**Kick-off: heavy-duty tracked robot chassis**

Integrators of inspection, welding and transport robots need a battery-electric tracked base to bolt their equipment on. They work in plants and on building sites, in rain and mud, and drive on concrete floors that steel treads would cut. We expect 100 a year.

**Duty**
- Payload 500 kg on a flat deck.
- Drive power 4 kW in total, from a 48 V supply.
- One hour of hard driving per charge.
- At least 5 km/h on the level.
- Climb 20° with the payload, and stay parked there without power.
- Turn on the spot on level, dry concrete with the payload.
- IP54.

**Size**
- Pass a 950 mm opening.
- Length up to 1,550 mm, for goods lifts.
- Deck no higher than 450 mm.
- At least 60 mm clear under the body.
- Own mass below 500 kg, since customers lift the bare vehicle with a 500 kg hoist.

**Payload interface**
- Four M16 screws on a 310 mm square.
- Two 18 mm locating pins, diagonally opposite, 120 mm along and 160 mm across from the centre.
- 24 V at 1 A, RS-485, and the payload's own stop buttons wired into the vehicle's stop circuit.

**Upkeep**
The operator must be able to tension a track on site with ordinary hand tools, without taking anything off.

**Cost**
Build cost at most €16,000. This counts for more than the last kilogram.

**Our shop**
We are steel fabricators with a machine shop. At this volume, press tools and steel moulds won't pay for themselves. Our tumbler can't take long frame parts, so every edge on those is dressed by hand.

## Design

**What a loaded turn asks**

I start with 410 kg for the vehicle and 500 kg for the payload, so 8,930 N on the ground. Rolling resistance I take as 8%.

On 20° the slope pulls 8,930 × sin 20° = 3,050 N, and rolling adds 670 N. A stock rubber track of 72 mm pitch on 13 teeth has a pitch radius of 149 mm, so each sprocket needs 3,720 / 2 × 0.149 = 277 N m.

Turning on the spot is worse. With friction of 0.8 and 1,008 mm between the axles, the scrubbing moment is about 0.8 × 8,930 × 1.008 / 4 = 1,800 N m. Tracks 670 mm apart turn that into 2,690 N each, or 401 N m, and rolling brings it to about 454 N m. This case sizes the drive.

It also sizes the chassis. Within 1,550 mm the wheelbase could grow to 1,152 mm, but the turn would then ask about 511 N m. I stay at 1,008 mm. A width of 850 mm leaves 50 mm each side in the opening.

**Where the motors go**

A 2 kW servo motor per track gives 28 N m rated and 40 N m peak. Its case is 222 mm across. Inside the track loop, only 274 − 2 × 28 = 218 mm is free between the guide horns, so a motor there with a chain to the sprocket doesn't fit. I put each motor inboard on the sprocket's axis. The two end caps are then 16 mm apart. A motor drawn 15 mm inboard clears its hub and slides out to the rear.

Sprocket torque calls for about 15:1. One planetary stage of that ratio, even with a 12-tooth sun of module 2, needs a ring of 336 mm, larger than the sprocket's 274 mm root circle. Two stages share one ring of 63 teeth, with 21-tooth suns and planets. They give 15:1, and at 94% efficiency 395 N m rated and 564 N m peak. All twelve planets in a vehicle are the same part, which serves the cost aim.

The ring is broached in a 42CrMo4 drum that carries the sprocket. The drum turns with a ductile iron hub on two opposed taper bearings, on a fixed C45 spindle. A 20 mm drive plate with two 12 mm gussets joins hub and motor to the frame. Suns, planets and pins are case-hardened 16MnCr5.

**A frame that passes through the track loop**

Each side beam is an inverted channel of 5 mm S355, 130 mm wide and 897 mm long. A closed box would shed less dirt and wouldn't let the rollers in from below. The beam is cut by laser and folded twice, so it needs no tooling. Its edges are broken by hand while the blank is still flat.

The deck has to stand on these beams, but the upper run of track lies above them. Two arches therefore rise from the beams inside the loop, pass under the horns with 13 mm to spare, and climb between the tracks. Each arch is two 6 mm webs and a folded 5 mm skin. Two channels and a 6 mm tray close the frame below.

The payload plate is 20 mm S355. Bending doesn't ask for that: with the payload's screws 83 mm inside the arches' centres, 2,450 N × 83 mm on the 400 × 20 mm left beside its 100 mm central hole is 8 MPa. The M16 threads do, since they get 20 mm of engagement.

**Rollers without springs**

Sprung rollers would ride better. They would also add pivots and springs at six places, and let the deck sway under a welding arm. With the cost aim I fix the axles. Three twin-wheel rollers a side straddle the horns, and one small roller carries the upper run. The twelve roller wheels make 1,200 a year, enough for a sand-casting pattern, and the dished face comes from the mould. Idlers, carrier wheels and sprockets are flat, so they are cut by laser, and their bores are then machined. All rollers run on sealed ball bearings behind lip seals.

**Tension from the rear end**

The idler's fork slides in the beam's nose. At 3 kN in each run, it needs 6 kN of push. A grease cylinder with a recoil spring would absorb a stone caught in the track, but costs more and needs a grease gun. I use an M20 screw. A 19 mm hexagon rod leads it back through the beam and 7 mm out of the end plate, where an open spanner reaches it between the runs.

The idler can go 10 mm forward and 40 mm back. The full 40 mm is 16 turns. In a swing of about 110° the spanner gains one 60° step, so that means some 96 strokes. An M8 set screw in the bulkhead locks the M20 screw; a 4 mm key loosens it first, through a slot in the beam's top. The 10 mm takes up 20 mm of track growth, 0.7% of the loop.

**Supply, stopping and cables**

Two 25.6 V, 120 Ah batteries in series lie in the tray. The drives take 95 A rated, and 4.1 A at 24 V for brakes, payload and controls adds about 2 A. At 97 A the batteries last 120 / 97 = 1.24 h when new. At 80% of capacity, when such batteries are usually replaced, they give only 120 × 0.8 / 97 = 0.99 h; 100 Ah would fall below the hour after losing 3%. Each battery is 350 mm long, so the tray reaches forward to 19 mm behind the tracks' front. Each motor has a 45 N m spring-applied brake, so 675 N m at the sprocket, where the parked slope pulls 227 N m.

The stop circuit has two channels through the button on the front arch, the radio receiver and the payload's socket. A stop opens the contactor and drops the brakes. A full battery can't take braking energy, so each drive has a 1 kW resistor on its beam's inner wall.

Battery leads are 25 mm², and drive and motor leads 10 mm². Encoder cables enter the motors apart from the phase leads. The controller board sits in a gasketed steel box with a gland at every cable entry. All fuses lie under the rear cover, behind five screws.

**Order of assembly**

Weld the beams, then join them in a jig with channels, tray and arches. Fit tensioners, forks and idlers from the front, bottom rollers from below and carrier rollers from above. Fit the servo drives, then hubs, motors, gears, drums and sprockets. The control box is lowered between the arches and slid back, and the batteries go in from the front. Deck and cover follow, and the tracks are levered on last with the forks drawn back.

**Check against the brief**

Two things named below aren't in the model yet: the tops of its beams aren't stiffened, and the deck has no locating pins.

- Payload 500 kg: not yet met, and to be tested. I estimate 308 MPa in the beam's nose with one idler on an obstacle. This recurs in use, so the fatigue life of the nose's welds must be worked out too. A loaded turn against a kerb may reach 400 MPa at the stop slot and yield it locally. Before release the beam's top must be stiffened there until this turn stays safely below the 355 MPa yield of S355; the thickness has to be worked out, and it costs some weight and welding.
- Drive power and supply: met, 2 × 2 kW at 51.2 V.
- One hour: met by calculation with new batteries, 1.24 h, and to be tested. At 80% of capacity it's missed, with 0.99 h: either larger batteries or replacement before they fall to 97 Ah has to be settled. The 97 A has to be measured in hard driving.
- Speed: met. 1,500 rpm / 15 × 936 mm = 1.56 m/s, or 5.6 km/h.
- 20° climb: met, 277 of 395 N m. On the slope a loaded vehicle can take only wide curves, and with a full battery it must descend at no more than about 0.9 m/s.
- Parking on 20°: met, threefold.
- Turn on the spot: met only above the rated torque, 454 of 564 N m. How long the motors stand it is to be tested.
- Floors: met, with rubber treads.
- IP54: to be tested.
- Width: met, 850 mm.
- Length: met, 1,368 mm, and 1,378 mm with the idler fully forward.
- Deck height: met, 400 mm.
- Clearance: met, 69 mm under the motors.
- Own mass: met, 410 kg. The beam's stiffening comes on top, with 90 kg left to the limit.
- Payload interface: met for the four M16 threads on 310 mm, 24 V at 1 A, RS-485 and stop channels. For the pins the deck has only two 18 mm holes, at the places asked; the pins and their fit must still be added.
- Tensioning on site: met for access, with a 4 mm key for the lock and a 19 mm spanner. The effort, about 100 N at the hand, is to be tested. With no recoil spring, a trapped stone loads the screw directly. That load on screw, fork and bulkhead stays open until it's worked out; if they can't bear it, a recoil spring must go in.
- Cost: not costed. It must still be priced against the €16,000, with the 120 Ah batteries and the stiffened beam included. The folded frame, fixed axles, stock track, screw tensioner and common planet all serve it.

design.py (build123d, millimetres) builds the pieces and their assembly, and ends with product, the parts list, where each made piece names the folder of its shop programs. Its other words: bodies: what moves as one, the first standing still; joins: how the copies of a body hold; joints: a tree, each at 0 in the pose drawn; stops: copies that meet at the end of a range; couples: gears, screws, belts and cables; cables: drawn only; order: each copy with the way it comes from, and how far; show: about six seconds of the product at work; carries: the load of its use; yearly: how many are made in a year; spec: the ratings, loads, sizes and flows of such a product; drives: what moves each axis; tools: tool points with their payload; tolerances: datums, sizes and fits that matter, by piece. Part 1 of 4:

FILE: design.py
"""Heavy-duty tracked robot chassis: two rubber tracks, each driven by a 48 V servo motor through a 15:1 planetary hub."""
from collections import namedtuple
from math import acos, cos, degrees, hypot, pi, radians, sin, tan

from build123d import *


# x runs to the rear (sprockets), y to the right, z up. "Out" is the distance from the middle plane.
SIDES = {"left": -1, "right": 1}
ENDS = (-1, 1)
UP = (Align.CENTER, Align.CENTER, Align.MIN)
DOWN = (Align.CENTER, Align.CENTER, Align.MAX)

# Fits and threads
EDGE = 0.5  # lead-in of turned edges
SLIP = 0.05  # play of a pilot
SEAT = 0.01  # a ball bearing is this much tight on its shaft and in a fixed housing
HUG = 0.02  # and this much in a turning hub
GRIP = 0.03  # pins, needle cups and taper cones are this much tight
CUP = 0.05  # and taper cups this much
PRESS = 0.08  # wheels on their hubs
SHRINK = 0.2  # the stator in its case, which is heated to take it
FLOAT = 0.02  # play of a bearing ring that must slide
BOND = 0.06  # play of a seat that is bonded
JACKET = 0.3  # a lip seal's rubber is this much tight
SHELL = 0.1  # a cassette seal's steel shells; their thin rubber skin adds 0.2
PITCH = {3: 0.5, 4: 0.7, 5: 0.8, 6: 1, 8: 1.25, 10: 1.5, 16: 2, 20: 2.5}
TAP_DRILL = {3: 2.5, 4: 3.3, 5: 4.2, 6: 5, 8: 6.8, 10: 8.5, 16: 14, 20: 17.5}
CLEAR = {3: 3.4, 4: 4.5, 5: 5.5, 6: 6.6, 8: 9, 10: 11, 16: 17}
CAP_HEAD = {3: (5.5, 2.5), 4: (7, 3), 5: (8.5, 4), 6: (10, 5), 8: (13, 6), 10: (16, 8), 16: (24, 14)}  # head, key
WASHER = {6: (6.4, 12, 1.6), 10: (10.5, 20, 2), 16: (17, 30, 3)}
GLAND = {12: (15, 22, 7)}  # spanner, height, bore
GLAND_THREAD, BREATHER_THREAD, GLAND_PITCH = 8, 10, 1.5
GLAND_WASHER, GLAND_SQUEEZE = (12, 16, 1.2), 0.2  # seals a gland in a plain hole

# Track: stock rubber track 180 x 72 x 41 on a sprocket of 13 teeth, tensioned to 3 kN
TRACK_W, LINK, LINKS, TEETH = 180, 72, 41, 13
TRACK_Y, AXLE_Z, SPROCKET_X = 335, 180, 500
WHEELBASE = (LINKS - TEETH) * LINK / 2
IDLER_X = SPROCKET_X - WHEELBASE
PITCH_R = TEETH * LINK / (2 * pi)
RUN_R, RUN_W, BAND_EDGE_R, BAND_R = 137, 112, 141, 157
HORN_H, HORN_BASE, HORN_TOP, HORN_BENT, HORN_IN, HORN_OUT = 28, 38, 24, 8, 12, 32
LUGS, LUG_LINE_R, LUG_PHASE, LUG_GAP = 51, 134, 8, 38
LUG_NARROW, LUG_WIDE, LUG_FLANK, LUG_KNEE, LUG_BEVEL = 20, 36, 7, 55, 4
WHEEL_T = 20
TOOTH_R, TOOTH_NOSE, TOOTH_FLANK, ROOT_FILLET = 155, 6, 34, 2
TOOTH_PHASE = 18  # of the first tooth, above level
TOOTH_PLAY = 3  # at each flank of a window, for the tooth to swing in and out
SPROCKET_HOLES, SPROCKET_HOLE_D, SPROCKET_HOLE_R = 9, 25, 112
BOLT_R = 90
BOLT_ANGLES = [group + step for group in (0, 120, 240) for step in (-20, 0, 20, 60)]
ACCESS_ANGLES = [group + step for group in (0, 120, 240) for step in (40, 80)]
ACCESS_D = 19

# Side beam, about the track's middle; x and z as in the chassis
SHEET, BEND_R = 5, 5
BEAM_W, BEAM_FRONT, BEAM_REAR, BEAM_BOTTOM, BEAM_TOP = 130, -562, 335, 102, 224
INSIDE = BEAM_W / 2 - SHEET
BEAM_IN, BEAM_OUT = TRACK_Y - BEAM_W / 2, TRACK_Y + BEAM_W / 2
NOSE_Z, NOSE_X = 130, -325
AXLE_SLOT_W, AXLE_SLOT_X = 32, -456
IDLER_GAP_W, IDLER_GAP_X = 68, -362
RIM_GAP_W, RIM_GAP_X, IDLER_GAP_R, RIM_GAP_R = 32, -335, 50, 15  # the gap's tapered, rounded end takes the slackened idler's rim
TAB, TAB_PLAY = 40, 0.2
RAIL_W, RAIL_REAR, RAIL_Z, RAIL_TABS = 20, -310, 135, (-542, -453, -363)
GUIDE_W, GUIDE_Z = 10, 203  # upper rail, which also stiffens the nose above the axle slot
BRACE_W, BRACE_FRONT, BRACE_REAR, BRACE_Z, BRACE_TABS = 41, -290, -120, 200, (-260, -149)
BULKHEAD_X, BULKHEAD_T, BULKHEAD_Z = -153, 16, 140
SPANNER_X, SPANNER_SLOT = -135, (60, 30)
END_T, END_HOLE_D, END_HOLE_Z = 8, 48, 169
LUG_BASE, LUG_TOP, LUG_TOP_Z, LUG_TAB = 113, 83, 268, 32
CARRIER_SLOT = (150, 26)
STRAP_X, STRAP_W, STRAP_OFF, STRAP_T = (-293, 306), 58, 25, 3
STRAP_FOOT_Z, STRAP_EYE_Z, STRAP_SLIT_Z = 108, 253, 238
STRAP_HOLES = [(STRAP_EYE_Z, 30), (217, 20), (186, 10), (136, 10)]
DOUBLER_T, DOUBLER_W, DOUBLER_D, DOUBLER_Z = 6, 44, 52, 197  # behind each eye
DRIVE_PLATE_T, DRIVE_R = 20, 111
DRIVE_PLATE_IN = BEAM_IN - DRIVE_PLATE_T
GUSSET_L, GUSSET_W, GUSSET_T, GUSSET_TOE, GUSSET_HOLLOW = 65, 50, 12, 3, 8

# Arches and payload plate
ARCH_IN, ARCH_OUT, WEB_T = 180, 296, 6
ARCH_X = (ARCH_IN + ARCH_OUT) / 2
SKIN_W = ARCH_OUT - ARCH_IN - 2 * WEB_T
PLATE_L, PLATE_W, PLATE_T, PLATE_CORNER, HEIGHT = 600, 500, 20, 2, 400
ARCH_TOP = HEIGHT - PLATE_T
ARCH_LINE = [(392, BEAM_TOP), (392, 262), (260, 284), (200, ARCH_TOP)]
ARCH_OPENING = [(BEAM_IN, 110), (262, 110), (160, 297)]
MOUSE_R, MOUSE_Z = 27, 218
WEB_HOLE = (105, 310)
VENT_X, VENT_Z, VENT_D = 23, 238, 4
PLATE_HOLE_D, PAYLOAD_PITCH, DOWEL_D, DOWEL_AT = 100, 310, 18, (120, 160)
PLATE_SCREWS = [(x, y) for x in (-14, 14) for y in (-164, 164)]  # on each arch, from below
PLATE_THREAD = 13
SOCKET_X, SOCKET_Z, SOCKET_SQUARE, SOCKET_PITCH, SOCKET_D = -171, 242, 30, 23, 16
SOCKET_PLATE_T, SOCKET_SCREWS, SOCKET_SCREW_Z = 4, (-221, -201), 239
DECK_SOCKET_X, DECK_THREAD = 28, 8  # the payload's socket, sunk in the plate's hole
DECK_SCREWS = [(DECK_SOCKET_X + SOCKET_X - x, SOCKET_Z - SOCKET_SCREW_Z) for x in SOCKET_SCREWS]
STOP_Y, ISOLATOR_Y, SWITCH_Z, SWITCH_D = 130, 20, 340, 22  # on the front web

# Running gear
ROLLER_X, ROLLER_D = (-232, 8, 248), 150
ROLLER_Z = AXLE_Z - RUN_R + ROLLER_D / 2
WHEEL_IN, WHEEL_W, WHEEL_RIM, WHEEL_WEB, WHEEL_BOSS_R, WHEEL_BOSS, WHEEL_FILLET = 33, 22, 5, 10, 46, 18, 3
CARRIER_X, CARRIER_D, CARRIER_T = 87, 130, 10
CARRIER_Z = AXLE_Z + RUN_R - CARRIER_D / 2
SPOKES = 9
B6205, B6905, B6204, B6805, B6002 = (25, 52, 15), (25, 42, 9), (20, 47, 14), (25, 37, 7), (15, 32, 9)
B32916 = (80, 110, 20)
AXLE_D, AXLE_SHOULDER_D, AXLE_THREAD, AXLE_BORE = 25, 30, 26, 16.5
AXLE_SHIM = 0.5  # an axle goes in this much short of each wall, and a shim is picked to fill the gap
END_FLOAT, COLLAR_PLAY = 0.2, 0.5  # the inner rings slide on the axle, this far to its spacers and to its collar
LIP_W, LIP_GAP = 7, 0.5  # a lip seal closes each bearing's seat and runs on the spacer
WELD_NUT = (24, 13)  # on the inner walls, for the rollers' through bolts
FORK_PLAY, FORK_RISE, FORK_T = 0.5, 0.8, 12
FORK_IN = INSIDE - FORK_PLAY - FORK_T
ROLLER_END, IDLER_END, IDLER_HUB_L = INSIDE - AXLE_SHIM, FORK_IN - AXLE_SHIM, 87
WIDE_SEAT, NARROW_SEAT = [bearing[2] + LIP_GAP + LIP_W for bearing in (B6205, B6905)]
ROLLER_SPAN, IDLER_SPAN = WHEEL_IN + WHEEL_BOSS - WIDE_SEAT, IDLER_HUB_L / 2 - WIDE_SEAT  # from the track's middle to a bearing
SPACER_L, CARRIER_SPACER_L = [ROLLER_END - ROLLER_SPAN - bearing[2] - END_FLOAT for bearing in (B6205, B6905)]
IDLER_SPACER_L = IDLER_END - IDLER_SPAN - B6205[2] - END_FLOAT
HUB_D, SMALL_HUB_D, WHEEL_NECK_D, SLEEVE_D, SLEEVE_SEAT = 64, 48, 76, 54, 22
DISC_FLANGE_D, DISC_FLANGE, DISC_BOLT_R, DISC_ANGLES = 96, 10, 40, range(0, 360, 60)

# Turned pieces are rows of (diameter, length) along their axis
ROLLER_AXLE, IDLER_AXLE = [[(AXLE_D - FLOAT, end - collar), (AXLE_SHOULDER_D, 2 * collar), (AXLE_D - FLOAT, end - collar)]
                           for end, collar in ((ROLLER_END, ROLLER_SPAN - COLLAR_PLAY), (IDLER_END, IDLER_SPAN - COLLAR_PLAY))]
SPACER, CARRIER_SPACER, IDLER_SPACER = [([(AXLE_SHOULDER_D, long)], [(AXLE_D - FLOAT - GRIP, long)]) for long in (SPACER_L, CARRIER_SPACER_L, IDLER_SPACER_L)]
ROLLER_WHEEL = [(WHEEL_NECK_D, WHEEL_IN), (ROLLER_D, WHEEL_W)], [(SLEEVE_D, SLEEVE_SEAT), (46, ROLLER_SPAN - SLEEVE_SEAT), (B6205[1] - HUG, WIDE_SEAT)]
ROLLER_SLEEVE = [(SLEEVE_D + PRESS, 2 * SLEEVE_SEAT - 1)], [(42, 2 * SLEEVE_SEAT - 1)]
IDLER_HUB_END = (IDLER_HUB_L - WHEEL_T) / 2
IDLER_HUB = ([(HUB_D - 1, IDLER_HUB_END - DISC_FLANGE), (DISC_FLANGE_D, DISC_FLANGE), (HUB_D - SLIP, WHEEL_T), (HUB_D - 1, IDLER_HUB_END)],
             [(B6205[1] - HUG, WIDE_SEAT), (46, 2 * IDLER_SPAN), (B6205[1] - HUG, WIDE_SEAT)])
CARRIER_HUB_END = ROLLER_SPAN + NARROW_SEAT - CARRIER_T / 2
CARRIER_HUB = ([(SMALL_HUB_D + 4, CARRIER_HUB_END), (SMALL_HUB_D + 1 + PRESS, CARRIER_T), (SMALL_HUB_D, CARRIER_HUB_END)],
               [(B6905[1] - HUG, NARROW_SEAT), (38, 2 * ROLLER_SPAN), (B6905[1] - HUG, NARROW_SEAT)])

# Tensioner: a screw turns in the bulkhead and pushes the fork, and a set screw under the slot in the beam's top locks it.
# A rod leads it back through the end plate's hole
TAKE_UP, SLACKEN = 10, 40  # a new track is taut as drawn; the take-up is for a long or worn one
FORK_FRONT, BRIDGE_X, FORK_HOLE_X, FORK_HOLE_D = IDLER_X - 25, -356, -465, 30
FORK_BOTTOM, FORK_TOP = RAIL_Z + SHEET, GUIDE_Z - FORK_RISE
SCREW_Z = 172  # the rod passes over the rollers' necks and under the carrier wheel
NUT_L, NUT_W, NUT_H, NUT_BOTTOM, NUT_THREAD, NUT_BORE = 75, 35, 60, 157, 30, 22
STOP_X, STOP_THREAD = -309, 14
STOP_BUSH = [(14, BEAM_TOP + 0.5 - NUT_BOTTOM - NUT_H)], [(10.5, BEAM_TOP + 0.5 - NUT_BOTTOM - NUT_H)]
SCREW_TIP, SCREW_THREAD, SCREW_AF, SCREW_HEX, CLIP_D, CLIP_T = -312, 95, 13, 20, 12, 1.3
COLLAR_L, JOURNAL_D = 9, 16
LOCK_X, LOCK_L = BULKHEAD_X + BULKHEAD_T / 2, 25
CLIP_X = BULKHEAD_X + BULKHEAD_T + WASHER[16][2] + 0.2
TENSION_SCREW = [(20, BULKHEAD_X - WASHER[16][2] - COLLAR_L - SCREW_TIP), (30, COLLAR_L), (JOURNAL_D, BULKHEAD_T + 11), (15, SCREW_HEX)]
ROD_AT, ROD_END, ROD_AF, ROD_SOCKET, ROD_ROOM, ROD_PLAY = -128, 342, 19, 19.5, 24, 0.2
ROD_PIN_X, ROD_PIN = -119, (4, 18)
ROD_GUIDE_X, ROD_GUIDE_T, ROD_GUIDE_W, ROD_GUIDE_D = 312, 8, 44, 22.5

# Hub drive: two planetary stages 21 / 21 / 63 in one ring
MODULE, GEAR_TEETH, RING_TEETH, GEAR_W, BACKLASH = 2, 21, 63, 16, 0.12
STAGE = RING_TEETH / GEAR_TEETH
RATIO = (1 + STAGE) ** 2 - 1
PLANET_R, PLANET_ANGLES = MODULE * GEAR_TEETH, (0, 120, 240)
GEAR_D, RING_TIP_D = MODULE * (GEAR_TEETH + 2), MODULE * (RING_TEETH - 1.7)
SPIGOT_D, SPIGOT_L, SEAL_D, SEAL_W, SEAL_OUT = 70, 5, 90, 14, 120
SPINDLE_AT, SPINDLE_FLANGE, SPINDLE_BOLT_R, SPINDLE_ANGLES = DRIVE_PLATE_IN - SPIGOT_L, 12, 54, range(30, 360, 60)
SEAL_AT = BEAM_IN + SPINDLE_FLANGE
CONE_AT, CONE_GAP, SHIM_T = SEAL_AT + SEAL_W, 5, 1  # the shim is picked to leave the tapers without play
SPINDLE_END = CONE_AT + 2 * B32916[2] + CONE_GAP + SHIM_T
INPUT_AT, INPUT_SEAL_W = 267, 7
INPUT_END = INPUT_AT + B6002[2]
SPINDLE = ([(SPIGOT_D - SLIP, BEAM_IN - SPINDLE_AT), (136, SPINDLE_FLANGE), (SEAL_D, SEAL_W), (B32916[0] + GRIP, SPINDLE_END - CONE_AT)],
           [(B6002[1] - SEAT, INPUT_END - SPINDLE_AT), (24, SPINDLE_END - INPUT_END)])
DRUM_D, DRUM_BORE, FLANGE_D, DRUM_FLANGE, HUB_FLANGE, DRUM_END = 156, 136, 204, 10, 14, 420
SPROCKET_AT = TRACK_Y - WHEEL_T / 2
DRUM_AT, HUB_AT = SPROCKET_AT - DRUM_FLANGE, SEAL_AT + 1
HUB = ([(140, DRUM_AT - HUB_FLANGE - HUB_AT), (FLANGE_D, HUB_FLANGE), (DRUM_BORE - SLIP, SPINDLE_END - DRUM_AT)],
       [(SEAL_OUT, CONE_AT - HUB_AT), (B32916[1] - CUP, B32916[2]), (103, CONE_GAP), (B32916[1] - CUP, B32916[2] + SHIM_T)])
O_RING, O_GROOVE_AT, O_GROOVE_W, O_GROOVE_D = (131, 3), 322, 4, 131.2
FIXED_T, CARRIER_PLATE_T, CARRIER_PLATE_D, CAGE_D, THRUST_T = 14, 10, 108, 118, 1
FIXED_CARRIER = [(102, 2), (CAGE_D, FIXED_T - 2)], [(33, FIXED_T - B6805[2]), (B6805[1] + FLOAT, B6805[2])]  # the sun's bearing slides in
FIXED_SCREW_R, FIXED_THREAD, FIXED_SINK, DOWEL_R, DOWEL = 30, 17, 8.5, 27, (8, 20)
DOWEL_PLAY, DOWEL_ZONE = 0.02, 0.02  # the dowels are tight in the spindle (H7) and slide into the fixed carrier (F7); each hole lies within this zone
PIN_D, PIN_FOOT_D, NEEDLE_D = 16, 14, 22
PLANET = [(GEAR_D, GEAR_W)], [(NEEDLE_D - GRIP, GEAR_W)]
PLANET_PIN = [(PIN_FOOT_D + GRIP, CARRIER_PLATE_T), (PIN_D - 0.03, THRUST_T + GEAR_W + 0.2), (26, 2.3)]
# the slow pins stand in two cheeks, which three posts join into a cage
CHEEK_T, CHEEK_BORE, CAGE_GAP, SLOW_FOOT = 8, 50, 2 * THRUST_T + GEAR_W + 0.5, 12
POST_R, POST_ANGLES, POST_PILOT_D, POST_SEAT, SUNK_HEAD = 46, (60, 180, 300), 12, 5, 2.24
SLOW_PIN = [(PIN_FOOT_D + GRIP, SLOW_FOOT), (PIN_D - 0.03, CAGE_GAP), (PIN_FOOT_D + GRIP, CHEEK_T - 0.5)]
POST = [(POST_PILOT_D + GRIP, POST_SEAT - 1), (24, CAGE_GAP), (POST_PILOT_D + GRIP, 3)]
POST_BORE = 8.5
SLOW_FACE = SPINDLE_END + FIXED_T
CHEEK_AT = SLOW_FACE + CAGE_GAP
CARRIER_AT = CHEEK_AT + CHEEK_T + 1
SUN_NECK, SUN_AF = CARRIER_AT - SLOW_FACE - THRUST_T - GEAR_W, 28
FAST_FACE = CARRIER_AT + CARRIER_PLATE_T
SUN_AT = SLOW_FACE - B6805[2]
SUN_GEAR = ([(B6805[0] + SEAT, B6805[2]), (28, THRUST_T), (GEAR_D, GEAR_W), (35, SUN_NECK), (32, CARRIER_PLATE_T)], [(19, FAST_FACE - SUN_AT)])
COVER_LIP, COVER_SPIGOT, COVER_ROUND, COVER_POCKET = 3, 6, 2.5, (116, 3)
RING_AT, RING_END = SLOW_FACE + THRUST_T, FAST_FACE + THRUST_T + GEAR_W
PLUG_AT, PLUG_PITCH, PLUG_L, O_LEAD = 351, 1, 8, 1.5
DRUM = ([(FLANGE_D, DRUM_FLANGE), (DRUM_D, DRUM_END - COVER_LIP - SPROCKET_AT)],
        [(DRUM_BORE + 1.8, O_LEAD), (DRUM_BORE, RING_AT - DRUM_AT - O_LEAD), (RING_TIP_D, RING_END - RING_AT), (DRUM_BORE, DRUM_END - COVER_LIP - RING_END)])
DRUM_COVER = [(DRUM_BORE - BOND, COVER_SPIGOT), (DRUM_D, COVER_LIP)]
SPLINE, SPLINE_TEETH = {"module": 0.7, "pressure": 25}, 19  # involute, fitted with molybdenum paste; the flanks of a stock hob
SPLINE_D, SPLINE_ROOT, SPLINE_BORE, SPLINE_PLAY = 14.5, SPLINE["module"] * (SPLINE_TEETH - 2.5), 12.5, 0.04
COUPLING_L, COUPLING_AT, RUN_OUT, RUN_OUT_D = 13, 237, 8, 11.5
MOTOR_PULL = 15  # drawn inboard by this much, a motor is clear of the hub and slides out to the rear
SUN_SHAFT = [(SPLINE_D, COUPLING_L + RUN_OUT), (B6002[0] - FLOAT, INPUT_END - COUPLING_AT - COUPLING_L - RUN_OUT), (18, FAST_FACE + THRUST_T - INPUT_END), (GEAR_D, GEAR_W), (12, 3)]

# Motor
MOTOR_D, STATOR_D, AIR_D, WINDING_D, CASE_STEP_D = 2 * DRIVE_R, 190, 120, 178, 184
CAP_AT, BELL_AT, CASE_AT, STACK_AT, STACK, SHIELD_AT, PILOT_L = 8, 32, 110, 126, 60, 222, 4
WINDING_OUT, WINDING_IN, CASE_BORE = 13, 10, STATOR_D + 1
CASE = [(MOTOR_D, SHIELD_AT - CASE_AT)], [(CASE_BORE, STACK_AT - CASE_AT), (STATOR_D - SHRINK, STACK), (CASE_STEP_D, SHIELD_AT - STACK_AT - STACK)]
STATOR_PIN_AT, STATOR_PIN_ANGLE = STACK_AT + STACK / 2, 180
FRONT_BEARING_AT = 222
SHIELD = ([(CASE_STEP_D - SLIP, PILOT_L), (MOTOR_D, DRIVE_PLATE_IN - SHIELD_AT)],
          [(172, FRONT_BEARING_AT - SHIELD_AT + PILOT_L), (B6205[1] - SEAT, B6205[2]), (44, 3), (SPIGOT_D, DRIVE_PLATE_IN - FRONT_BEARING_AT - B6205[2] - 3)])
CASE_BOLT_R, CASE_THREAD, SHIELD_GRIP, SHIELD_THREAD, HEAD_POCKET = 102, 16, 17, 18, (20, 12)
BELL_ANGLES = [22.5 + 45 * k for k in range(8)]
FIN_ANGLES = [45 * group + 7.5 * k for group in range(8) for k in range(-2, 3)]
BOSS_D, BOSS_L, BELL_FLANGE, BELL_WALL, BELL_SINK, FIN_ROOT, FIN_TIP = 124, 8, 12, 22, 2, 5.6, 3.6
BELL_L = CASE_AT - BELL_AT
DOME = [(78, BOSS_L), (89, 34), (95, BELL_L - BELL_FLANGE)]
FIN_EDGE = [(80, BOSS_L + 1), (101, 33), (DRIVE_R - 0.5, BELL_L - BELL_FLANGE)]
HOLLOW = [(70, BELL_WALL), (80, 44), (88, BELL_L + PILOT_L)]
BELL_EYE_D, SPRING_ROOM = 28, 1
DISC_SPRING = (30.5, 46.5, 0.6, 1.2)  # bore, outside, thickness, height as drawn; 1.5 free
REAR_BEARING_AT, BRAKE_AT = BELL_AT + BELL_WALL - B6204[2], BELL_AT + BELL_WALL
BRAKE_D, BRAKE_L, BRAKE_BOLT_R, BRAKE_ANGLES, BRAKE_HUB_AT, BRAKE_HUB_L = 130, 50, 56, (0, 120, 240), 24, 24
BRAKE_DISC_D, BRAKE_DISC_AT = 98, 43
ENCODER_D, ENCODER_L, ENCODER_EARS, ENCODER_THREAD, ENCODER_BORE, ENCODER_HUB_D, ENCODER_SET = 48, 13, 30, 8, 10, 16, 15.5
CAP_D, CAP_WALL, CAP_BOLT_R, CAP_ANGLES, CAP_GRIP, CAP_THREAD = 150, 4, 69, (45, 135, 225, 315), 8, 10
CAP = [(CAP_D, BELL_AT + BOSS_L - CAP_AT)], [(BOSS_D + SLIP, BELL_AT + BOSS_L - CAP_AT - CAP_WALL)]
CAP_GLAND_AT, CAP_GLAND_ANGLES, LEAD_HOLE_R = 22, (166, 194), 40
LEAD_AT, PHASE_ANGLES, SENSOR_ANGLE, BREATHER_AT = 209, (170, 180, 190), 160, 194  # the leads enter the room between winding and shield
LEAD_ANGLES = (*PHASE_ANGLES, SENSOR_ANGLE)
WEEP_AT, WEEP_ANGLE, WEEP_D = 243.5, -60, 6
SHAFT_AT, ROTOR_BORE, BRAKE_BORE = 14, 30, 25
MOTOR_SHAFT = [(ENCODER_BORE - 0.02, REAR_BEARING_AT - SHAFT_AT), (B6204[0] + SEAT, B6204[2]), (BRAKE_BORE - 0.03, STACK_AT - BRAKE_AT), (ROTOR_BORE - 0.03, STACK), (42, 6),
               (31, FRONT_BEARING_AT - STACK_AT - STACK - 6), (B6205[0] + SEAT, B6205[2]), (24, COUPLING_AT + COUPLING_L - FRONT_BEARING_AT - B6205[2])]
COUPLING_ROOM = 18
KEY_W, KEY_H, KEY_L, KEY_SUNK = 8, 7, 22, 4
KEY_SEATS = [(BRAKE_AT + BRAKE_HUB_AT + BRAKE_HUB_L / 2, BRAKE_BORE), (STACK_AT + STACK / 2, ROTOR_BORE)]

# Tray, battery, motor cover
CROSS_W, CROSS_H, CROSS_T, CROSS_X, CROSS_L = 60, 30, 4, (-290, 305), 2 * (BEAM_IN + SHEET)
TRAY_T, TRAY_FRONT, TRAY_REAR, TRAY_W, TRAY_H, DRAIN_D = 6, -668, 398, 370, 45, 14
FLOOR = BEAM_BOTTOM + TRAY_T
BATTERY_L, BATTERY_W, BATTERY_H, BATTERY_X, MAT_T = 350, 300, 165, (-490, -135), 3
BATTERY_FEET, FOOT_L, FOOT_T = [(x, y) for x in (-60, 100) for y in (-162, 162)], 30, 8  # tapped, for screws from below; clear of the payload plate's screws
STOP_PIN = (8, 12)  # the rear battery slides in against two of these
STOP_PINS = [(BATTERY_X[1] + x + (FOOT_L + STOP_PIN[0]) / 2, y) for x, y in BATTERY_FEET[2:]]
POLE_X, POLE_Y = 100, 60
COVER_T, COVER_Z, COVER_REAR, COVER_W, COVER_SKIRT, COVER_LIP_Z, COVER_LIP_W = 3, 307, 580, 342, 15, 331, 316
COVER_SCREWS, COVER_SCREW_Z = (-140, -70, 0, 70, 140), 320
PAD_Y = 145

# Control box: sealed, with no screw inside the line of its gasket
BOX_X, BOX_L, BOX_W, BOX_H, BOX_T, GASKET_T, GASKET_W, LID_W, LID_H, LID_PLAY = 160, 130, 210, 76, 2, 4, 10, 266, 18, 5
SKID_IN, SKID_L, SKID_W, SKID_T, SKID_X, PILLAR_Y, SKID_SCREW_Y, PILLAR_THREAD = 94, 116, 50, 6, 50, 119, 135, 8
BOX_FRONT, BOX_REAR, BOX_BOTTOM = BOX_X - BOX_L / 2, BOX_X + BOX_L / 2, FLOOR + SKID_T
LID_Z, GLAND_Z = BOX_BOTTOM + BOX_H + GASKET_T, BOX_BOTTOM + 54
PILLARS, SKID_SCREWS = [[(BOX_X + a * SKID_X, b * y) for a in ENDS for b in ENDS] for y in (PILLAR_Y, SKID_SCREW_Y)]
BOARD_Y, BOARD_L, BOARD_W, BOARD_T, STANDOFF = -26, 92, 132, 1.6, 10
BOARD_HOLES = [(x, y) for x in (-42, 42) for y in (-62, 0, 62)]
PLUG_ROW, PLUG_STEP = 33, 24
PLUG_ROWS = ("release", "receiver", "payload", "stop"), ("left", "contactor", "pilot", "right", "supply")
BOARD_PLUGS = {name: (e * PLUG_ROW, (k - 2) * PLUG_STEP) for e, row in zip(ENDS, PLUG_ROWS) for k, name in enumerate(row)}
CONVERTER_Y, CONVERTER, CONVERTER_EARS, VENT_Y = 72, (70, 40, 26), 42, 40
FRONT_GLANDS, REAR_GLANDS = [[BOARD_Y + BOARD_PLUGS[name][1] for name in row if name != "supply"] for row in PLUG_ROWS]
REAR_GLANDS += [CONVERTER_Y]
BOARD_POSTS = [(BOX_X + x, BOARD_Y + y) for x, y in BOARD_HOLES] + [(BOX_X + e * CONVERTER_EARS, CONVERTER_Y) for e in ENDS]
RECEIVER, RECEIVER_EARS, CLINCH_D, STANDOFF_D = (50, 26, 24), 32, 5.4, 4.2
RECEIVER_SCREWS = [(BOX_X + e * RECEIVER_EARS, -PILLAR_Y) for e in ENDS]

# Servo mount: the drives on its face, all fuses on its roof under the motor cover, the contactor on its back
MOUNT_X, MOUNT_T, MOUNT_W, MOUNT_TOP, MOUNT_ROOF, MOUNT_WINDOW, WINDOW_Z = 362, 6, 336, 270, 62, (18, 30), 203
MOUNT_BACK, ROOF_X, EAR_T = MOUNT_X + MOUNT_T, 326, 4.5
MOUNT_SCREWS = [(386, y) for y in (-75, -45, 45, 75)]
Unit = namedtuple("Unit", "y ears long wide high")  # its middle, the reach of its two screws, and its case
BUSBAR, DRIVE_FUSES, FUSE, FUSE_BLOCK = ROOF_UNITS = Unit(-120, 34, 54, 22, 28), Unit(-37, 33, 52, 40, 26), Unit(53, 44, 74, 28, 28), Unit(135, 26, 38, 26, 22)
CONTACTOR, PRECHARGE = BACK_UNITS = Unit(0, 33, 50, 74, 46), Unit(115, 20, 28, 16, 14)
BACK_Z, CONTACTOR_RISE = 236, 25
ROOF_SCREWS, BACK_SCREWS = [[unit.y + e * unit.ears for unit in units for e in ENDS] for units in (ROOF_UNITS, BACK_UNITS)]
SERVO_Y, SERVO_Z, SERVO_W, SERVO_H, SERVO_T, SERVO_EAR = 85, 188, 150, 112, 50, 5
SERVO_SIDE, SERVO_SCREWS = SERVO_Y + SERVO_W / 2, [(y, z) for y in (-60, 60) for z in (-61, 61)]
PLUG, PLUG_NOSE = (14, 76, 22), (12, 70, 8)
SUPPLY_PLUG_X, MOTOR_PLUG_X, SIGNAL_PLUG_X = DRIVE_PLUGS = [MOUNT_X - SERVO_T / 2 + k * (PLUG[0] + 2.5) for k in (-1, 0, 1)]

# Braking resistors, on pads on the beams' inner walls, and cable holders
RESISTOR, RESISTOR_Z, RESISTOR_EARS, RESISTOR_EAR_T, RESISTOR_PAD = (300, 70, 45), 175, 160, 3, (36, 60, 10)
OUTLET, OUTLET_X = (30, 30, 20), 135
STAND, HOLDER_BASE = 18, 20
ARCH_RUN_X, ARCH_RUN_Z, TRAY_RUN_Y, TRAY_RUN_Z = -ARCH_IN - WEB_T - STAND, 234, TRAY_W / 2 - TRAY_T - STAND, 137
ARCH_HOLDER_Y, WEB_HOLDER_Z, TRAY_HOLDER_X = 250, 315, (-100, 20)


# ---------------------------------------------------------------- sketches and features that several pieces share

def polar(r, angle):
    return r * cos(radians(angle)), r * sin(radians(angle))


def circle_of(r, angles, z=0):
    return [(*polar(r, a), z) for a in angles]


def length(rows):
    return sum(step for _, step in rows)


def contour(rows, way=1, start=0):
    """The corners (r, z) of a stepped outside (way 1) or bore (way -1), its edges chamfered."""
    points, z = [], start
    for k, (d, step) in enumerate(rows):
        steps = [way * (d - rows[j][0]) / 2 if 0 <= j < len(rows) else EDGE for j in (k - 1, k + 1)]
        near, far = [rise if rise < 2 * EDGE else EDGE for rise in steps]
        r = d / 2
        points += [(r - way * near, z), (r, z + near)] if near > 0 else [(r, z)]
        z += step
        points += [(r, z - far), (r - way * far, z)] if far > 0 else [(r, z)]
    return [p for p, q in zip(points, [None] + points) if q is None or hypot(p[0] - q[0], p[1] - q[1]) > 1e-6]


def half_section(outside, bore=None):
    """The half section of a turned piece along z from 0."""
    inner = contour(bore, -1)[::-1] if bore else [(0, length(outside)), (0, 0)]
    with BuildSketch(Plane.XZ) as section:
        Polygon(*contour(outside), *inner, align=None)
    return section.sketch


def turned(outside, bore=None):
    with BuildPart() as piece:
        revolve(half_section(outside, bore), Axis.Z)
    return piece.part


def bent_section(plane, outer, t, r):
    """The section of a bent sheet: outer runs along one face, the metal lies to its left, r is the inner radius."""
    ways = [(Vector(b) - Vector(a)).normalized() for a, b in zip(outer, outer[1:])]
    lefts = [Vector(-w.Y, w.X) for w in ways]
    shifts = [lefts[0], *[(a + b) / (1 + a.dot(b)) for a, b in zip(lefts, lefts[1:])], lefts[-1]]
    inner = [Vector(p) + s * t for p, s in zip(outer, shifts)]
    with BuildSketch(plane) as section:
        Polygon(*outer, *[(p.X, p.Y) for p in inner[::-1]], align=None)
        for k in range(1, len(outer) - 1):
            left_turn = ways[k - 1].cross(ways[k]).Z > 0
            fillet(section.vertices().sort_by_distance(Vector(outer[k]))[0], r + t if left_turn else r)
            fillet(section.vertices().sort_by_distance(inner[k])[0], r if left_turn else r + t)
    return section.sketch


def tapped_hole(d, thread):
    """A blind thread, drilled two pitches deeper."""
    CounterBoreHole(TAP_DRILL[d] / 2, d / 2, thread, thread + 2 * PITCH[d])


def radial(angle, r, z):
    """The place on a barrel from which a hole runs toward its axis."""
    return Plane(origin=(*polar(r, angle), z), x_dir=(0, 0, 1), z_dir=(*polar(1, angle), 0)).location


def flank_angle(teeth, r, thinning, module, pressure):
    """Half the angle that an involute tooth spans at radius r."""
    involute = lambda a: tan(a) - a
    base = module * teeth / 2 * cos(radians(pressure))
    return degrees((pi * module / 2 - thinning) / (module * teeth) + involute(radians(pressure)) - involute(acos(min(base / r, 1))))


def gear_section(z, teeth, root, tip, thinning, module=MODULE, pressure=20):
    """A toothed outline at height z, with a tooth toward +x."""
    foot = max(root, module * teeth / 2 * cos(radians(pressure)))
    flank = [(r, flank_angle(teeth, r, thinning, module, pressure)) for r in (foot, (foot + tip) / 2, tip)]
    pitch = 360 / teeth
    with BuildSketch(Plane.XY.offset(z)) as section:
        with BuildLine():
            for k in range(teeth):
                at = k * pitch
                for way in ENDS:
                    ThreePointArc(*[polar(r, at + way * half) for r, half in flank])
                    if foot > root:
                        Line(polar(root, at + way * flank[0][1]), polar(foot, at + way * flank[0][1]))
                Line(polar(tip, at - flank[2][1]), polar(tip, at + flank[2][1]))
                Line(polar(root, at + flank[0][1]), polar(root, at + pitch - flank[0][1]))
        make_face()
    return section.sketch


def tooth_gaps(z):
    """What the hob takes from a blank of 21 teeth."""
    with BuildSketch(Plane.XY.offset(z)) as gaps:
        Circle(GEAR_D / 2 + 2)
        add(gear_section(0, GEAR_TEETH, MODULE * (GEAR_TEETH / 2 - 1.25), GEAR_D / 2 + 0.05, BACKLASH), mode=Mode.SUBTRACT)
    return gaps.sketch


def flats(z, across):
    """What is milled away round a hexagon."""
    with BuildSketch(Plane.XY.offset(z)) as waste:
        Circle(across)
        RegularPolygon(across / 2, 6, major_radius=False, mode=Mode.SUBTRACT)
    return waste.sketch


def spoked_disc(d, t, bore, inner, outer, spoke, corner):
    """A wheel cut from plate, with a spoke toward -x."""
    with BuildSketch() as window:
        half = radians(180 / SPOKES)
        apex = spoke / 2 / sin(half)
        Polygon((apex, 0), (d, (apex - d) * tan(half)), (d, (d - apex) * tan(half)), align=None)
        Circle(outer, mode=Mode.INTERSECT)
        Circle(inner, mode=Mode.SUBTRACT)
        fillet(window.vertices().group_by(Axis.X)[-1], corner)
        fillet(window.vertices().group_by(Axis.X)[0], corner / 2)
    with BuildPart() as disc:
        with BuildSketch():
            Circle(d / 2)
            Circle(bore / 2, mode=Mode.SUBTRACT)
            with PolarLocations(0, SPOKES):
                add(window.sketch, mode=Mode.SUBTRACT)
        extrude(amount=t)
        chamfer(disc.edges().filter_by(GeomType.CIRCLE).filter_by(lambda edge: abs(edge.radius - bore / 2) < 0.01), EDGE)
    return disc.part


# ---------------------------------------------------------------- frame

def make_side_beam():
    """An inverted channel; its nose guides the idler fork."""
    half = BEAM_W / 2
    channel = [(half, BEAM_BOTTOM), (half, BEAM_TOP), (-half, BEAM_TOP), (-half, BEAM_BOTTOM)]
    gap = [(BEAM_FRONT, IDLER_GAP_W / 2), (IDLER_GAP_X, IDLER_GAP_W / 2), (RIM_GAP_X, RIM_GAP_W / 2)]
    with BuildPart() as beam:
        extrude(bent_section(Plane.YZ.offset(BEAM_FRONT), channel, SHEET, BEND_R), BEAM_REAR - BEAM_FRONT, dir=(1, 0, 0))
        with BuildSketch(Plane.XZ):
            Polygon((BEAM_FRONT, NOSE_Z), (BEAM_FRONT, BEAM_BOTTOM), (NOSE_X, BEAM_BOTTOM), align=None)
            with Locations((BEAM_FRONT, AXLE_Z)):
                SlotCenterToCenter(2 * (AXLE_SLOT_X - BEAM_FRONT), AXLE_SLOT_W)
            with Locations([(x, ROLLER_Z) for x in ROLLER_X]):
                Circle(CLEAR[16] / 2)
            with Locations([(x, RAIL_Z + SHEET / 2) for x in RAIL_TABS] + [(x, BRACE_Z + SHEET / 2) for x in BRACE_TABS]):
                Rectangle(TAB + TAB_PLAY, SHEET + TAB_PLAY)
        extrude(amount=half, both=True, mode=Mode.SUBTRACT)
        with BuildSketch(Plane.XY.offset(BEAM_TOP)) as openings:
            Polygon(*[(x, -y) for x, y in gap], *gap[::-1], align=None)
            fillet(openings.vertices().group_by(Axis.X)[1], IDLER_GAP_R)
            fillet(openings.vertices().group_by(Axis.X)[-1], RIM_GAP_R)
            with Locations((STOP_X + (SLACKEN - TAKE_UP) / 2, 0)):
                SlotCenterToCenter(SLACKEN + TAKE_UP, STOP_BUSH[0][0][0] + TAB_PLAY)
            with Locations((SPANNER_X, 0)):
                SlotOverall(*SPANNER_SLOT, rotation=90)
            with Locations((CARRIER_X, 0)):
                SlotOverall(*CARRIER_SLOT)
        extrude(amount=-SHEET, mode=Mode.SUBTRACT)
        with Locations([(CARRIER_X, e * half, BEAM_TOP) for e in ENDS]):
            Box(LUG_TAB + TAB_PLAY, 2 * (SHEET + BEND_R), SHEET + BEND_R, align=DOWN, mode=Mode.SUBTRACT)
    return beam.part


def tabbed_strip(front, rear, width, tabs):
    """A strip whose tabs, toward +y, sit in the beam's wall."""
    with BuildPart() as strip:
        with BuildSketch():
            with Locations(((front + rear) / 2, -width / 2)):
                Rectangle(rear - front, width)
            with Locations([(x, SHEET / 2) for x in tabs]):
                Rectangle(TAB, SHEET)
        extrude(amount=SHEET / 2, both=True)
    return strip.part


def make_lower_rail():
    return tabbed_strip(BEAM_FRONT, RAIL_REAR, RAIL_W, RAIL_TABS)


def make_brace():
    return tabbed_strip(BRACE_FRONT, BRACE_REAR, BRACE_W, BRACE_TABS)


def make_upper_rail():
    """Lies under the beam's top, and is welded along its inner edge."""
    with BuildPart() as rail:
        Box(RAIL_REAR - BEAM_FRONT, GUIDE_W, BEAM_TOP - SHEET - GUIDE_Z, align=(Align.MIN, Align.CENTER, Align.MIN))
    return rail.part


def make_bulkhead():
    """Takes the tension screw's thrust; its tongue stands between the braces and holds the set screw."""
    top = BRACE_Z + SHEET - SCREW_Z
    with BuildPart() as bulkhead:
        with BuildSketch():
            with Locations((0, (BRACE_Z + BULKHEAD_Z) / 2 - SCREW_Z)):
                Rectangle(2 * INSIDE, BRACE_Z - BULKHEAD_Z)
            Rectangle(2 * (INSIDE - BRACE_W) - 1, top, align=(Align.CENTER, Align.MIN))
            Circle(JOURNAL_D / 2 + 0.2, mode=Mode.SUBTRACT)
        extrude(amount=BULKHEAD_T)
        with Locations(radial(90, top, BULKHEAD_T / 2)):
            Hole(8 / 2, top)
    return bulkhead.part


def make_end_plate():
    with BuildPart() as plate:
        with BuildSketch() as outline:
            with Locations((0, BEAM_BOTTOM)):
                Rectangle(2 * INSIDE, BEAM_TOP - SHEET - BEAM_BOTTOM, align=(Align.CENTER, Align.MIN))
            chamfer(outline.vertices().group_by(Axis.Y)[-1], BEND_R)
            with Locations((0, END_HOLE_Z)):
                Circle(END_HOLE_D / 2, mode=Mode.SUBTRACT)
        extrude(amount=END_T)
    return plate.part


def make_rod_guide():
    """Hangs from the beam's top between the rear roller's wheels; its origin is the rod's axis."""
    with BuildPart() as guide:
        with BuildSketch():
            Circle(ROD_GUIDE_W / 2)
            Rectangle(ROD_GUIDE_W, BEAM_TOP - SHEET - SCREW_Z, align=(Align.CENTER, Align.MIN))
            Circle(ROD_GUIDE_D / 2, mode=Mode.SUBTRACT)
        extrude(amount=ROD_GUIDE_T)
    return guide.part


def make_resistor_pad():
    with BuildPart() as pad:
        with BuildSketch():
            RectangleRounded(*RESISTOR_PAD[:2], 3)
        extrude(amount=RESISTOR_PAD[2])
        Hole(6 / 2)
    return pad.part


def make_carrier_lug():
    """Its origin is the carrier roller's axis; the tab stands in a notch of the beam."""
    foot, shoulder, top = BEAM_TOP - SHEET - BEND_R - CARRIER_Z, BEAM_TOP - 1 - CARRIER_Z, LUG_TOP_Z - CARRIER_Z
    right = [(LUG_TAB / 2, foot), (LUG_TAB / 2, shoulder), (LUG_BASE / 2, shoulder), (LUG_TOP / 2, top)]
    with BuildPart() as lug:
        with BuildSketch() as outline:
            Polygon(*right, *[(-x, y) for x, y in right[::-1]], align=None)
            fillet(outline.vertices().filter_by(lambda v: abs(v.X) > LUG_TAB), 2)
            Circle(CLEAR[16] / 2, mode=Mode.SUBTRACT)
        extrude(amount=SHEET / 2, both=True)
    return lug.part


def make_lifting_strap():
    """A folded lifting eye; it stands off the wall (y = 0) toward -y."""
    half, bend = STRAP_W / 2, 2 * STRAP_T
    low = STRAP_FOOT_Z + bend + 1
    sides = [(-half, 0), (-half, -STRAP_OFF), (half, -STRAP_OFF), (half, 0)]
    foot = [(-STRAP_OFF, STRAP_EYE_Z), (-STRAP_OFF, STRAP_FOOT_Z), (0, STRAP_FOOT_Z)]
    with BuildPart() as strap:
        extrude(bent_section(Plane.XY.offset(low), sides, STRAP_T, STRAP_T), STRAP_SLIT_Z - low, dir=(0, 0, 1))
        with BuildSketch(Plane.YZ):
            Polygon((bend - STRAP_OFF, STRAP_SLIT_Z), (0, BEAM_TOP - 2), (0, STRAP_SLIT_Z), align=None)
        extrude(amount=half, both=True, mode=Mode.SUBTRACT)
        extrude(bent_section(Plane.YZ, foot, STRAP_T, STRAP_T), half - bend, both=True)
        with BuildSketch(Plane.XZ.offset(STRAP_OFF)):
            with Locations((0, STRAP_EYE_Z)):
                Circle(half)
                Rectangle(STRAP_W, STRAP_EYE_Z - STRAP_SLIT_Z, align=(Align.CENTER, Align.MAX))
            with Locations((0, STRAP_SLIT_Z + STRAP_T)):  # a relief slit over each side
                Rectangle(STRAP_W, STRAP_W, align=(Align.CENTER, Align.MAX), mode=Mode.SUBTRACT)
        extrude(amount=-STRAP_T)
        with BuildSketch(Plane.XZ.offset(STRAP_OFF)):
            for z, d in STRAP_HOLES:
                with Locations((0, z)):
                    Circle(d / 2)
        extrude(amount=-STRAP_T, mode=Mode.SUBTRACT)
    return strap.part


def make_eye_doubler():
    """Backs a strap's eye and reaches down between its sides; its origin is the eye."""
    with BuildPart() as doubler:
        with BuildSketch():
            Circle(DOUBLER_D / 2)
            Rectangle(DOUBLER_W, STRAP_EYE_Z - DOUBLER_Z, align=(Align.CENTER, Align.MAX))
            for z, d in STRAP_HOLES[:2]:
                with Locations((0, z - STRAP_EYE_Z)):
                    Circle(d / 2, mode=Mode.SUBTRACT)
        extrude(amount=DOUBLER_T / 2, both=True)
    return doubler.part


def make_drive_plate():
    """Carries the hub drive outside and the motor inside; its origin is their axis."""
    front, top, bottom = ARCH_OUT - SPROCKET_X, BEAM_TOP - AXLE_Z, BEAM_BOTTOM - AXLE_Z
    neck = BEAM_REAR + GUSSET_L - SPROCKET_X
    with BuildPart() as plate:
        with BuildSketch():
            with BuildLine():
                Polyline(polar(DRIVE_R, 135), (neck - 25, top), (front, top), (front, bottom), (neck, bottom), polar(DRIVE_R, 250))
                ThreePointArc(polar(DRIVE_R, 250), (DRIVE_R, 0), polar(DRIVE_R, 135))
            make_face()
        extrude(amount=DRIVE_PLATE_T / 2, both=True)
        Hole(SPIGOT_D / 2)
        with Locations(circle_of(SPINDLE_BOLT_R, SPINDLE_ANGLES)):
            Hole(CLEAR[10] / 2)
        with Locations(circle_of(BOLT_R, ACCESS_ANGLES)):
            Hole(CLEAR[8] / 2)
    return plate.part


def make_gusset():
    """Hollow along its free edge, so that it runs out gently on the drive plate."""
    with BuildPart() as gusset:
        with BuildSketch():
            with BuildLine():
                Polyline((GUSSET_TOE, GUSSET_W), (0, GUSSET_W), (0, 0), (GUSSET_L, 0), (GUSSET_L, GUSSET_TOE))
                SagittaArc((GUSSET_L, GUSSET_TOE), (GUSSET_TOE, GUSSET_W), GUSSET_HOLLOW)
            make_face()
        extrude(amount=GUSSET_T / 2, both=True)
    return gusset.part

def arch_web(holes):
    """A wall of an arch; its x is the chassis's y, its y the height."""
    right = ARCH_OPENING[::-1] + [(BEAM_IN, BEAM_TOP)] + ARCH_LINE
    with BuildPart() as web:
        with BuildSketch() as outline:
            Polygon(*right, *[(-y, z) for y, z in right[::-1]], align=None)
            for (y, z), r in zip(ARCH_LINE[1:] + ARCH_OPENING[-1:], (SHEET + BEND_R, BEND_R, SHEET + BEND_R, 15)):
                fillet([outline.vertices().sort_by_distance((e * y, z, 0))[0] for e in ENDS], r)
            with Locations([(e * TRACK_Y, MOUSE_Z) for e in ENDS]):
                Circle(MOUSE_R, mode=Mode.SUBTRACT)
            for y, z, d in holes:
                with Locations((y, z)):
                    Circle(d / 2, mode=Mode.SUBTRACT)
        extrude(amount=WEB_T / 2, both=True)
    return web.part


def make_inner_web():
    return arch_web([(e * WEB_HOLE[0], WEB_HOLE[1], 6) for e in ENDS])


def make_front_web():
    return arch_web([(y, SWITCH_Z, SWITCH_D + 0.4) for y in (STOP_Y, ISOLATOR_Y)])


def make_rear_web():
    return arch_web([(y, COVER_SCREW_Z, 6) for y in COVER_SCREWS])


def arch_skin(holes):
    """The strip between two webs, from one beam over the top to the other."""
    line = ARCH_LINE + [(-y, z) for y, z in ARCH_LINE[::-1]]
    with BuildPart() as skin:
        extrude(bent_section(Plane.YZ, line, SHEET, BEND_R), SKIN_W / 2, both=True)
        with Locations([(x, y, ARCH_TOP) for x, y in PLATE_SCREWS]):
            Hole(CLEAR[8] / 2, SHEET)
        with BuildSketch(Plane.XZ):
            for x, z, d in holes:
                with Locations((x, z)):
                    Circle(d / 2)
        extrude(amount=BEAM_OUT, both=True, mode=Mode.SUBTRACT)
    return skin.part


def make_front_skin():
    return arch_skin([(x + ARCH_X, SOCKET_SCREW_Z, 5) for x in SOCKET_SCREWS])


def make_rear_skin():
    return arch_skin([(VENT_X, VENT_Z, VENT_D)])


def make_cross_member():
    """A channel along y, open downward."""
    with BuildPart() as member:
        Box(CROSS_W, CROSS_L, CROSS_H, align=DOWN)
        with Locations((0, 0, -CROSS_T)):
            Box(CROSS_W - 2 * CROSS_T, CROSS_L, CROSS_H, align=DOWN, mode=Mode.SUBTRACT)
    return member.part


def make_payload_plate():
    with BuildPart() as plate:
        with BuildSketch():
            RectangleRounded(PLATE_L, PLATE_W, PLATE_CORNER)
        extrude(amount=PLATE_T)
        Hole(PLATE_HOLE_D / 2)
        with GridLocations(PAYLOAD_PITCH, PAYLOAD_PITCH, 2, 2):  # M16, for the payload
            Hole(16 / 2)
        with Locations([(e * DOWEL_AT[0], e * DOWEL_AT[1]) for e in ENDS]):
            Hole(DOWEL_D / 2)
        with Locations([Pos(e * ARCH_X + x, y) * Rot(180, 0, 0) for e in ENDS for x, y in PLATE_SCREWS]):
            tapped_hole(8, PLATE_THREAD)
        with Locations([Pos(x, y) * Rot(180, 0, 0) for x, y in DECK_SCREWS]):
            tapped_hole(5, DECK_THREAD)
    return plate.part


def make_socket_plate():
    """Holds a socket behind the front arch's foot or under the payload plate; its origin is the socket's axis."""
    half, front = SOCKET_SQUARE / 2 + 1, SOCKET_SCREWS[0] - 7 - SOCKET_X
    with BuildPart() as plate:
        with BuildSketch() as outline:
            Polygon((half, -half), (half, half), (-half, half), (front, 4), (front, -half), align=None)
            fillet(outline.vertices(), 2)
        extrude(amount=SOCKET_PLATE_T / 2, both=True)
        Hole(SOCKET_D / 2 + 0.25)
        with GridLocations(SOCKET_PITCH, SOCKET_PITCH, 2, 2):
            Hole(3 / 2)
        with Locations([(x - SOCKET_X, SOCKET_SCREW_Z - SOCKET_Z) for x in SOCKET_SCREWS]):
            Hole(CLEAR[5] / 2)
    return plate.part


TRAY_SCREWS = [(at + x, y) for at in BATTERY_X for x, y in BATTERY_FEET]
DRAINS = [(e * ARCH_X + x, y) for e in ENDS for x, y in PLATE_SCREWS]  # a long key brings the payload plate's screws up through these
TRAY_HOLES = {CLEAR[6]: TRAY_SCREWS + SKID_SCREWS, CLEAR[5]: PILLARS, DRAIN_D: DRAINS, STOP_PIN[0]: STOP_PINS, 6: MOUNT_SCREWS}


def make_tray():
    """The frame's floor, welded to the cross members; the batteries and the control box slide in on it from the front."""
    half = TRAY_W / 2
    with BuildPart() as tray:
        extrude(bent_section(Plane.YZ.offset(TRAY_FRONT), [(-half, TRAY_H), (-half, 0), (half, 0), (half, TRAY_H)], TRAY_T, TRAY_T), TRAY_REAR - TRAY_FRONT, dir=(1, 0, 0))
        with BuildSketch():
            for d, places in TRAY_HOLES.items():
                with Locations(places):
                    Circle(d / 2)
        extrude(amount=TRAY_T, mode=Mode.SUBTRACT)
        with BuildSketch(Plane.XZ):  # room for the motors
            Polygon((TRAY_REAR, 4 * TRAY_T), (TRAY_REAR, TRAY_H), (TRAY_REAR - TRAY_H, TRAY_H), align=None)
        extrude(amount=half, both=True, mode=Mode.SUBTRACT)
    return tray.part


def make_battery_mat():
    with BuildPart() as mat:
        with BuildSketch():
            RectangleRounded(BATTERY_L - 10, BATTERY_W - 10, 10)
        extrude(amount=MAT_T)
    return mat.part


def make_motor_cover():
    """Its origin is the top's front edge, on the rear arch."""
    half, bend, reach, lip = COVER_W / 2, 2 * COVER_T, COVER_REAR - ARCH_OUT, COVER_LIP_Z - COVER_Z
    skirts = [(half, -COVER_SKIRT), (half, 0), (-half, 0), (-half, -COVER_SKIRT)]
    with BuildPart() as cover:
        extrude(bent_section(Plane.YZ.offset(bend + COVER_T), skirts, COVER_T, COVER_T), reach - bend - COVER_T, dir=(1, 0, 0))
        extrude(bent_section(Plane.XZ, [(0, lip), (0, -COVER_T), (2 * bend, -COVER_T)], COVER_T, COVER_T), COVER_LIP_W / 2, both=True)
        with BuildSketch(Plane.YZ):
            with Locations([(y, lip) for y in COVER_SCREWS]):
                SlotCenterToCenter(2 * (COVER_LIP_Z - COVER_SCREW_Z), CLEAR[6], rotation=90)
        extrude(amount=COVER_T, mode=Mode.SUBTRACT)
    return cover.part


# ---------------------------------------------------------------- running gear

def along_track(s, r):
    """The place s along a loop of radius r, from the top of the sprocket rearward; z points out of the loop, and its origin lies on the line of the axles."""
    arc = pi * r
    s %= 2 * (arc + WHEELBASE)
    if s < arc:
        return Pos(WHEELBASE / 2, 0) * Rot(0, degrees(s / r), 0)
    if s < arc + WHEELBASE:
        return Pos(WHEELBASE / 2 - (s - arc), 0) * Rot(0, 180, 0)
    if s < 2 * arc + WHEELBASE:
        return Pos(-WHEELBASE / 2, 0) * Rot(0, degrees((s - WHEELBASE) / r), 0)
    return Pos(s - 2 * arc - 1.5 * WHEELBASE, 0)


def horn_pair(top):
    """The two guide horns of a core."""
    with BuildPart() as horns:
        for e in ENDS:
            for r, long, outer in ((RUN_R + 2, HORN_BASE, HORN_OUT), (RUN_R - HORN_H, top, HORN_OUT - 6)):
                with BuildSketch(Plane.XY.offset(r)):
                    with Locations((0, e * (HORN_IN + outer) / 2)):
                        Rectangle(long, outer - HORN_IN)
            loft()
    return horns.part


def lug_pair(top):
    """Two tread lugs, wide toward the middle."""
    with BuildPart() as lugs:
        for e in ENDS:
            for r, grown, back in ((BAND_R - 4, LUG_FLANK, 0), (top - 2, 0.6, LUG_BEVEL), (top, -1, LUG_BEVEL + 2)):
                wide, narrow, inner, edge = LUG_WIDE / 2 + grown, LUG_NARROW / 2 + grown, LUG_GAP / 2 - grown / 2, TRACK_W / 2 - back
                half = [(wide, inner), (wide, LUG_KNEE - 10), (narrow, edge)]
                with BuildSketch(Plane.XY.offset(r)):
                    Polygon(*[(x, e * y) for x, y in half + [(-x, y) for x, y in half[::-1]]][::e], align=None)
            loft(ruled=True)
    return lugs.part


def make_track():
    """The carcass with a window for each tooth, guide horns and tread; its origin lies midway between the axles."""
    # one rubber solid: cords and cores lie inside it, and the horns on the bends are drawn with narrower tips
    section = [(RUN_R, RUN_W / 2), (BAND_EDGE_R, TRACK_W / 2), (BAND_R, TRACK_W / 2)]
    section += [(r, -y) for r, y in section[::-1]]
    first, slope = radians(90 - TOOTH_PHASE) * PITCH_R, radians(TOOTH_FLANK)
    cores = [along_track(first + (k + 0.5) * LINK, PITCH_R) for k in range(LINKS)]
    bent = lambda place: abs(place.position.X) > WHEELBASE / 2 - 1e-6
    with BuildPart() as window:
        with BuildSketch(Plane.XZ):
            flank = [(TOOTH_PLAY + TOOTH_NOSE / cos(slope) + (TOOTH_R - TOOTH_NOSE - r) * tan(slope), r) for r in (RUN_R - 3, BAND_R + 1)]
            Polygon(*flank, *[(-x, r) for x, r in flank[::-1]], align=None)
        extrude(amount=WHEEL_T / 2 + 1, both=True)
    with BuildPart() as track:
        for e in ENDS:
            with BuildSketch(Plane.YZ.offset(e * WHEELBASE / 2)) as carcass:
                Polygon(*[(y, e * r) for r, y in section][::e], align=None)
            revolve(carcass.sketch, Axis((e * WHEELBASE / 2, 0, 0), (0, 1, 0)), 180)
            extrude(carcass.sketch, WHEELBASE, dir=(-e, 0, 0))
        with Locations([along_track(first + k * LINK, PITCH_R) for k in range(LINKS)]):
            add(window.part, mode=Mode.SUBTRACT)
        with Locations([place for place in cores if not bent(place)]):
            add(horn_pair(HORN_TOP))
        with Locations([place for place in cores if bent(place)]):
            add(horn_pair(HORN_BENT))
        lug_pitch = 2 * (WHEELBASE + pi * LUG_LINE_R) / LUGS
        treads = [along_track(k * lug_pitch - LUG_PHASE, LUG_LINE_R) for k in range(LUGS)]
        with Locations([place for place in treads if not bent(place)]):
            add(lug_pair(AXLE_Z))
        with Locations([place for place in treads if bent(place)]):
            add(lug_pair(AXLE_Z - 1))
    return track.part


def make_sprocket():
    """The track's cores seat on its root circle, and its teeth stand free in the windows between them."""
    slope = radians(TOOTH_FLANK)
    nose = (TOOTH_R - TOOTH_NOSE * (1 - sin(slope)), TOOTH_NOSE * cos(slope))
    base = (RUN_R - 5, nose[1] + (nose[0] - RUN_R + 5) * tan(slope))
    with BuildSketch() as tooth:
        with BuildLine():
            Polyline(nose, base, (base[0], -base[1]), (nose[0], -nose[1]))
            ThreePointArc((nose[0], -nose[1]), (TOOTH_R, 0), nose)
        make_face()
    with BuildPart() as sprocket:
        with BuildSketch() as outline:
            with Locations(Rot(0, 0, TOOTH_PHASE)):
                Circle(RUN_R)
            with PolarLocations(0, TEETH, start_angle=TOOTH_PHASE):
                add(tooth.sketch)
            fillet(outline.vertices().filter_by(lambda v: hypot(v.X, v.Y) < RUN_R + 1), ROOT_FILLET)
        extrude(amount=WHEEL_T / 2, both=True)
        Hole(DRUM_D / 2 + SLIP)
        with Locations(circle_of(BOLT_R, BOLT_ANGLES)):
            Hole(CLEAR[10] / 2)
        with PolarLocations(SPROCKET_HOLE_R, SPROCKET_HOLES, start_angle=180):
            Hole(SPROCKET_HOLE_D / 2)
    return sprocket.part


def make_idler():
    with BuildPart() as idler:
        add(spoked_disc(2 * RUN_R, WHEEL_T, HUB_D, 53, 107, 18, 10))
        with Locations(circle_of(DISC_BOLT_R, DISC_ANGLES)):
            Hole(8 / 2)
    return idler.part


def make_carrier_wheel():
    return spoked_disc(CARRIER_D, CARRIER_T, SMALL_HUB_D + 1, 32, 54, 11, 4)


def wheel_face():
    """The dished face of a roller wheel as (r, z), from the boss to the rim."""
    rim = ROLLER_D / 2 - WHEEL_RIM
    return [(WHEEL_BOSS_R, WHEEL_IN + WHEEL_BOSS), (rim - 0.3, WHEEL_IN + WHEEL_WEB), (rim + 0.3, WHEEL_IN + WHEEL_W)]


def make_roller_wheel():
    """Half a roller, from the track's middle outward; its own bearing takes the horns' side thrust."""
    outside, bore = ROLLER_WHEEL
    with BuildPart() as wheel:
        with BuildSketch(Plane.XZ) as section:
            Polygon(*contour(bore, -1), *wheel_face(), *contour(outside)[::-1], align=None)
            fillet(section.vertices().sort_by_distance((*wheel_face()[1], 0))[0], WHEEL_FILLET)
        revolve(axis=Axis.Z)
    return wheel.part


def make_roller_sleeve():
    return turned(*ROLLER_SLEEVE)


def make_idler_hub():
    with BuildPart() as hub:
        revolve(half_section(*IDLER_HUB), Axis.Z)
        with Locations(circle_of(DISC_BOLT_R, DISC_ANGLES)):
            Hole(CLEAR[8] / 2)
    return hub.part


def make_carrier_hub():
    return turned(*CARRIER_HUB)


def make_roller_axle():
    """Hollow, for one bolt from the outer wall to the inner."""
    with BuildPart() as axle:
        revolve(half_section(ROLLER_AXLE), Axis.Z)
        Hole(AXLE_BORE / 2)
    return axle.part
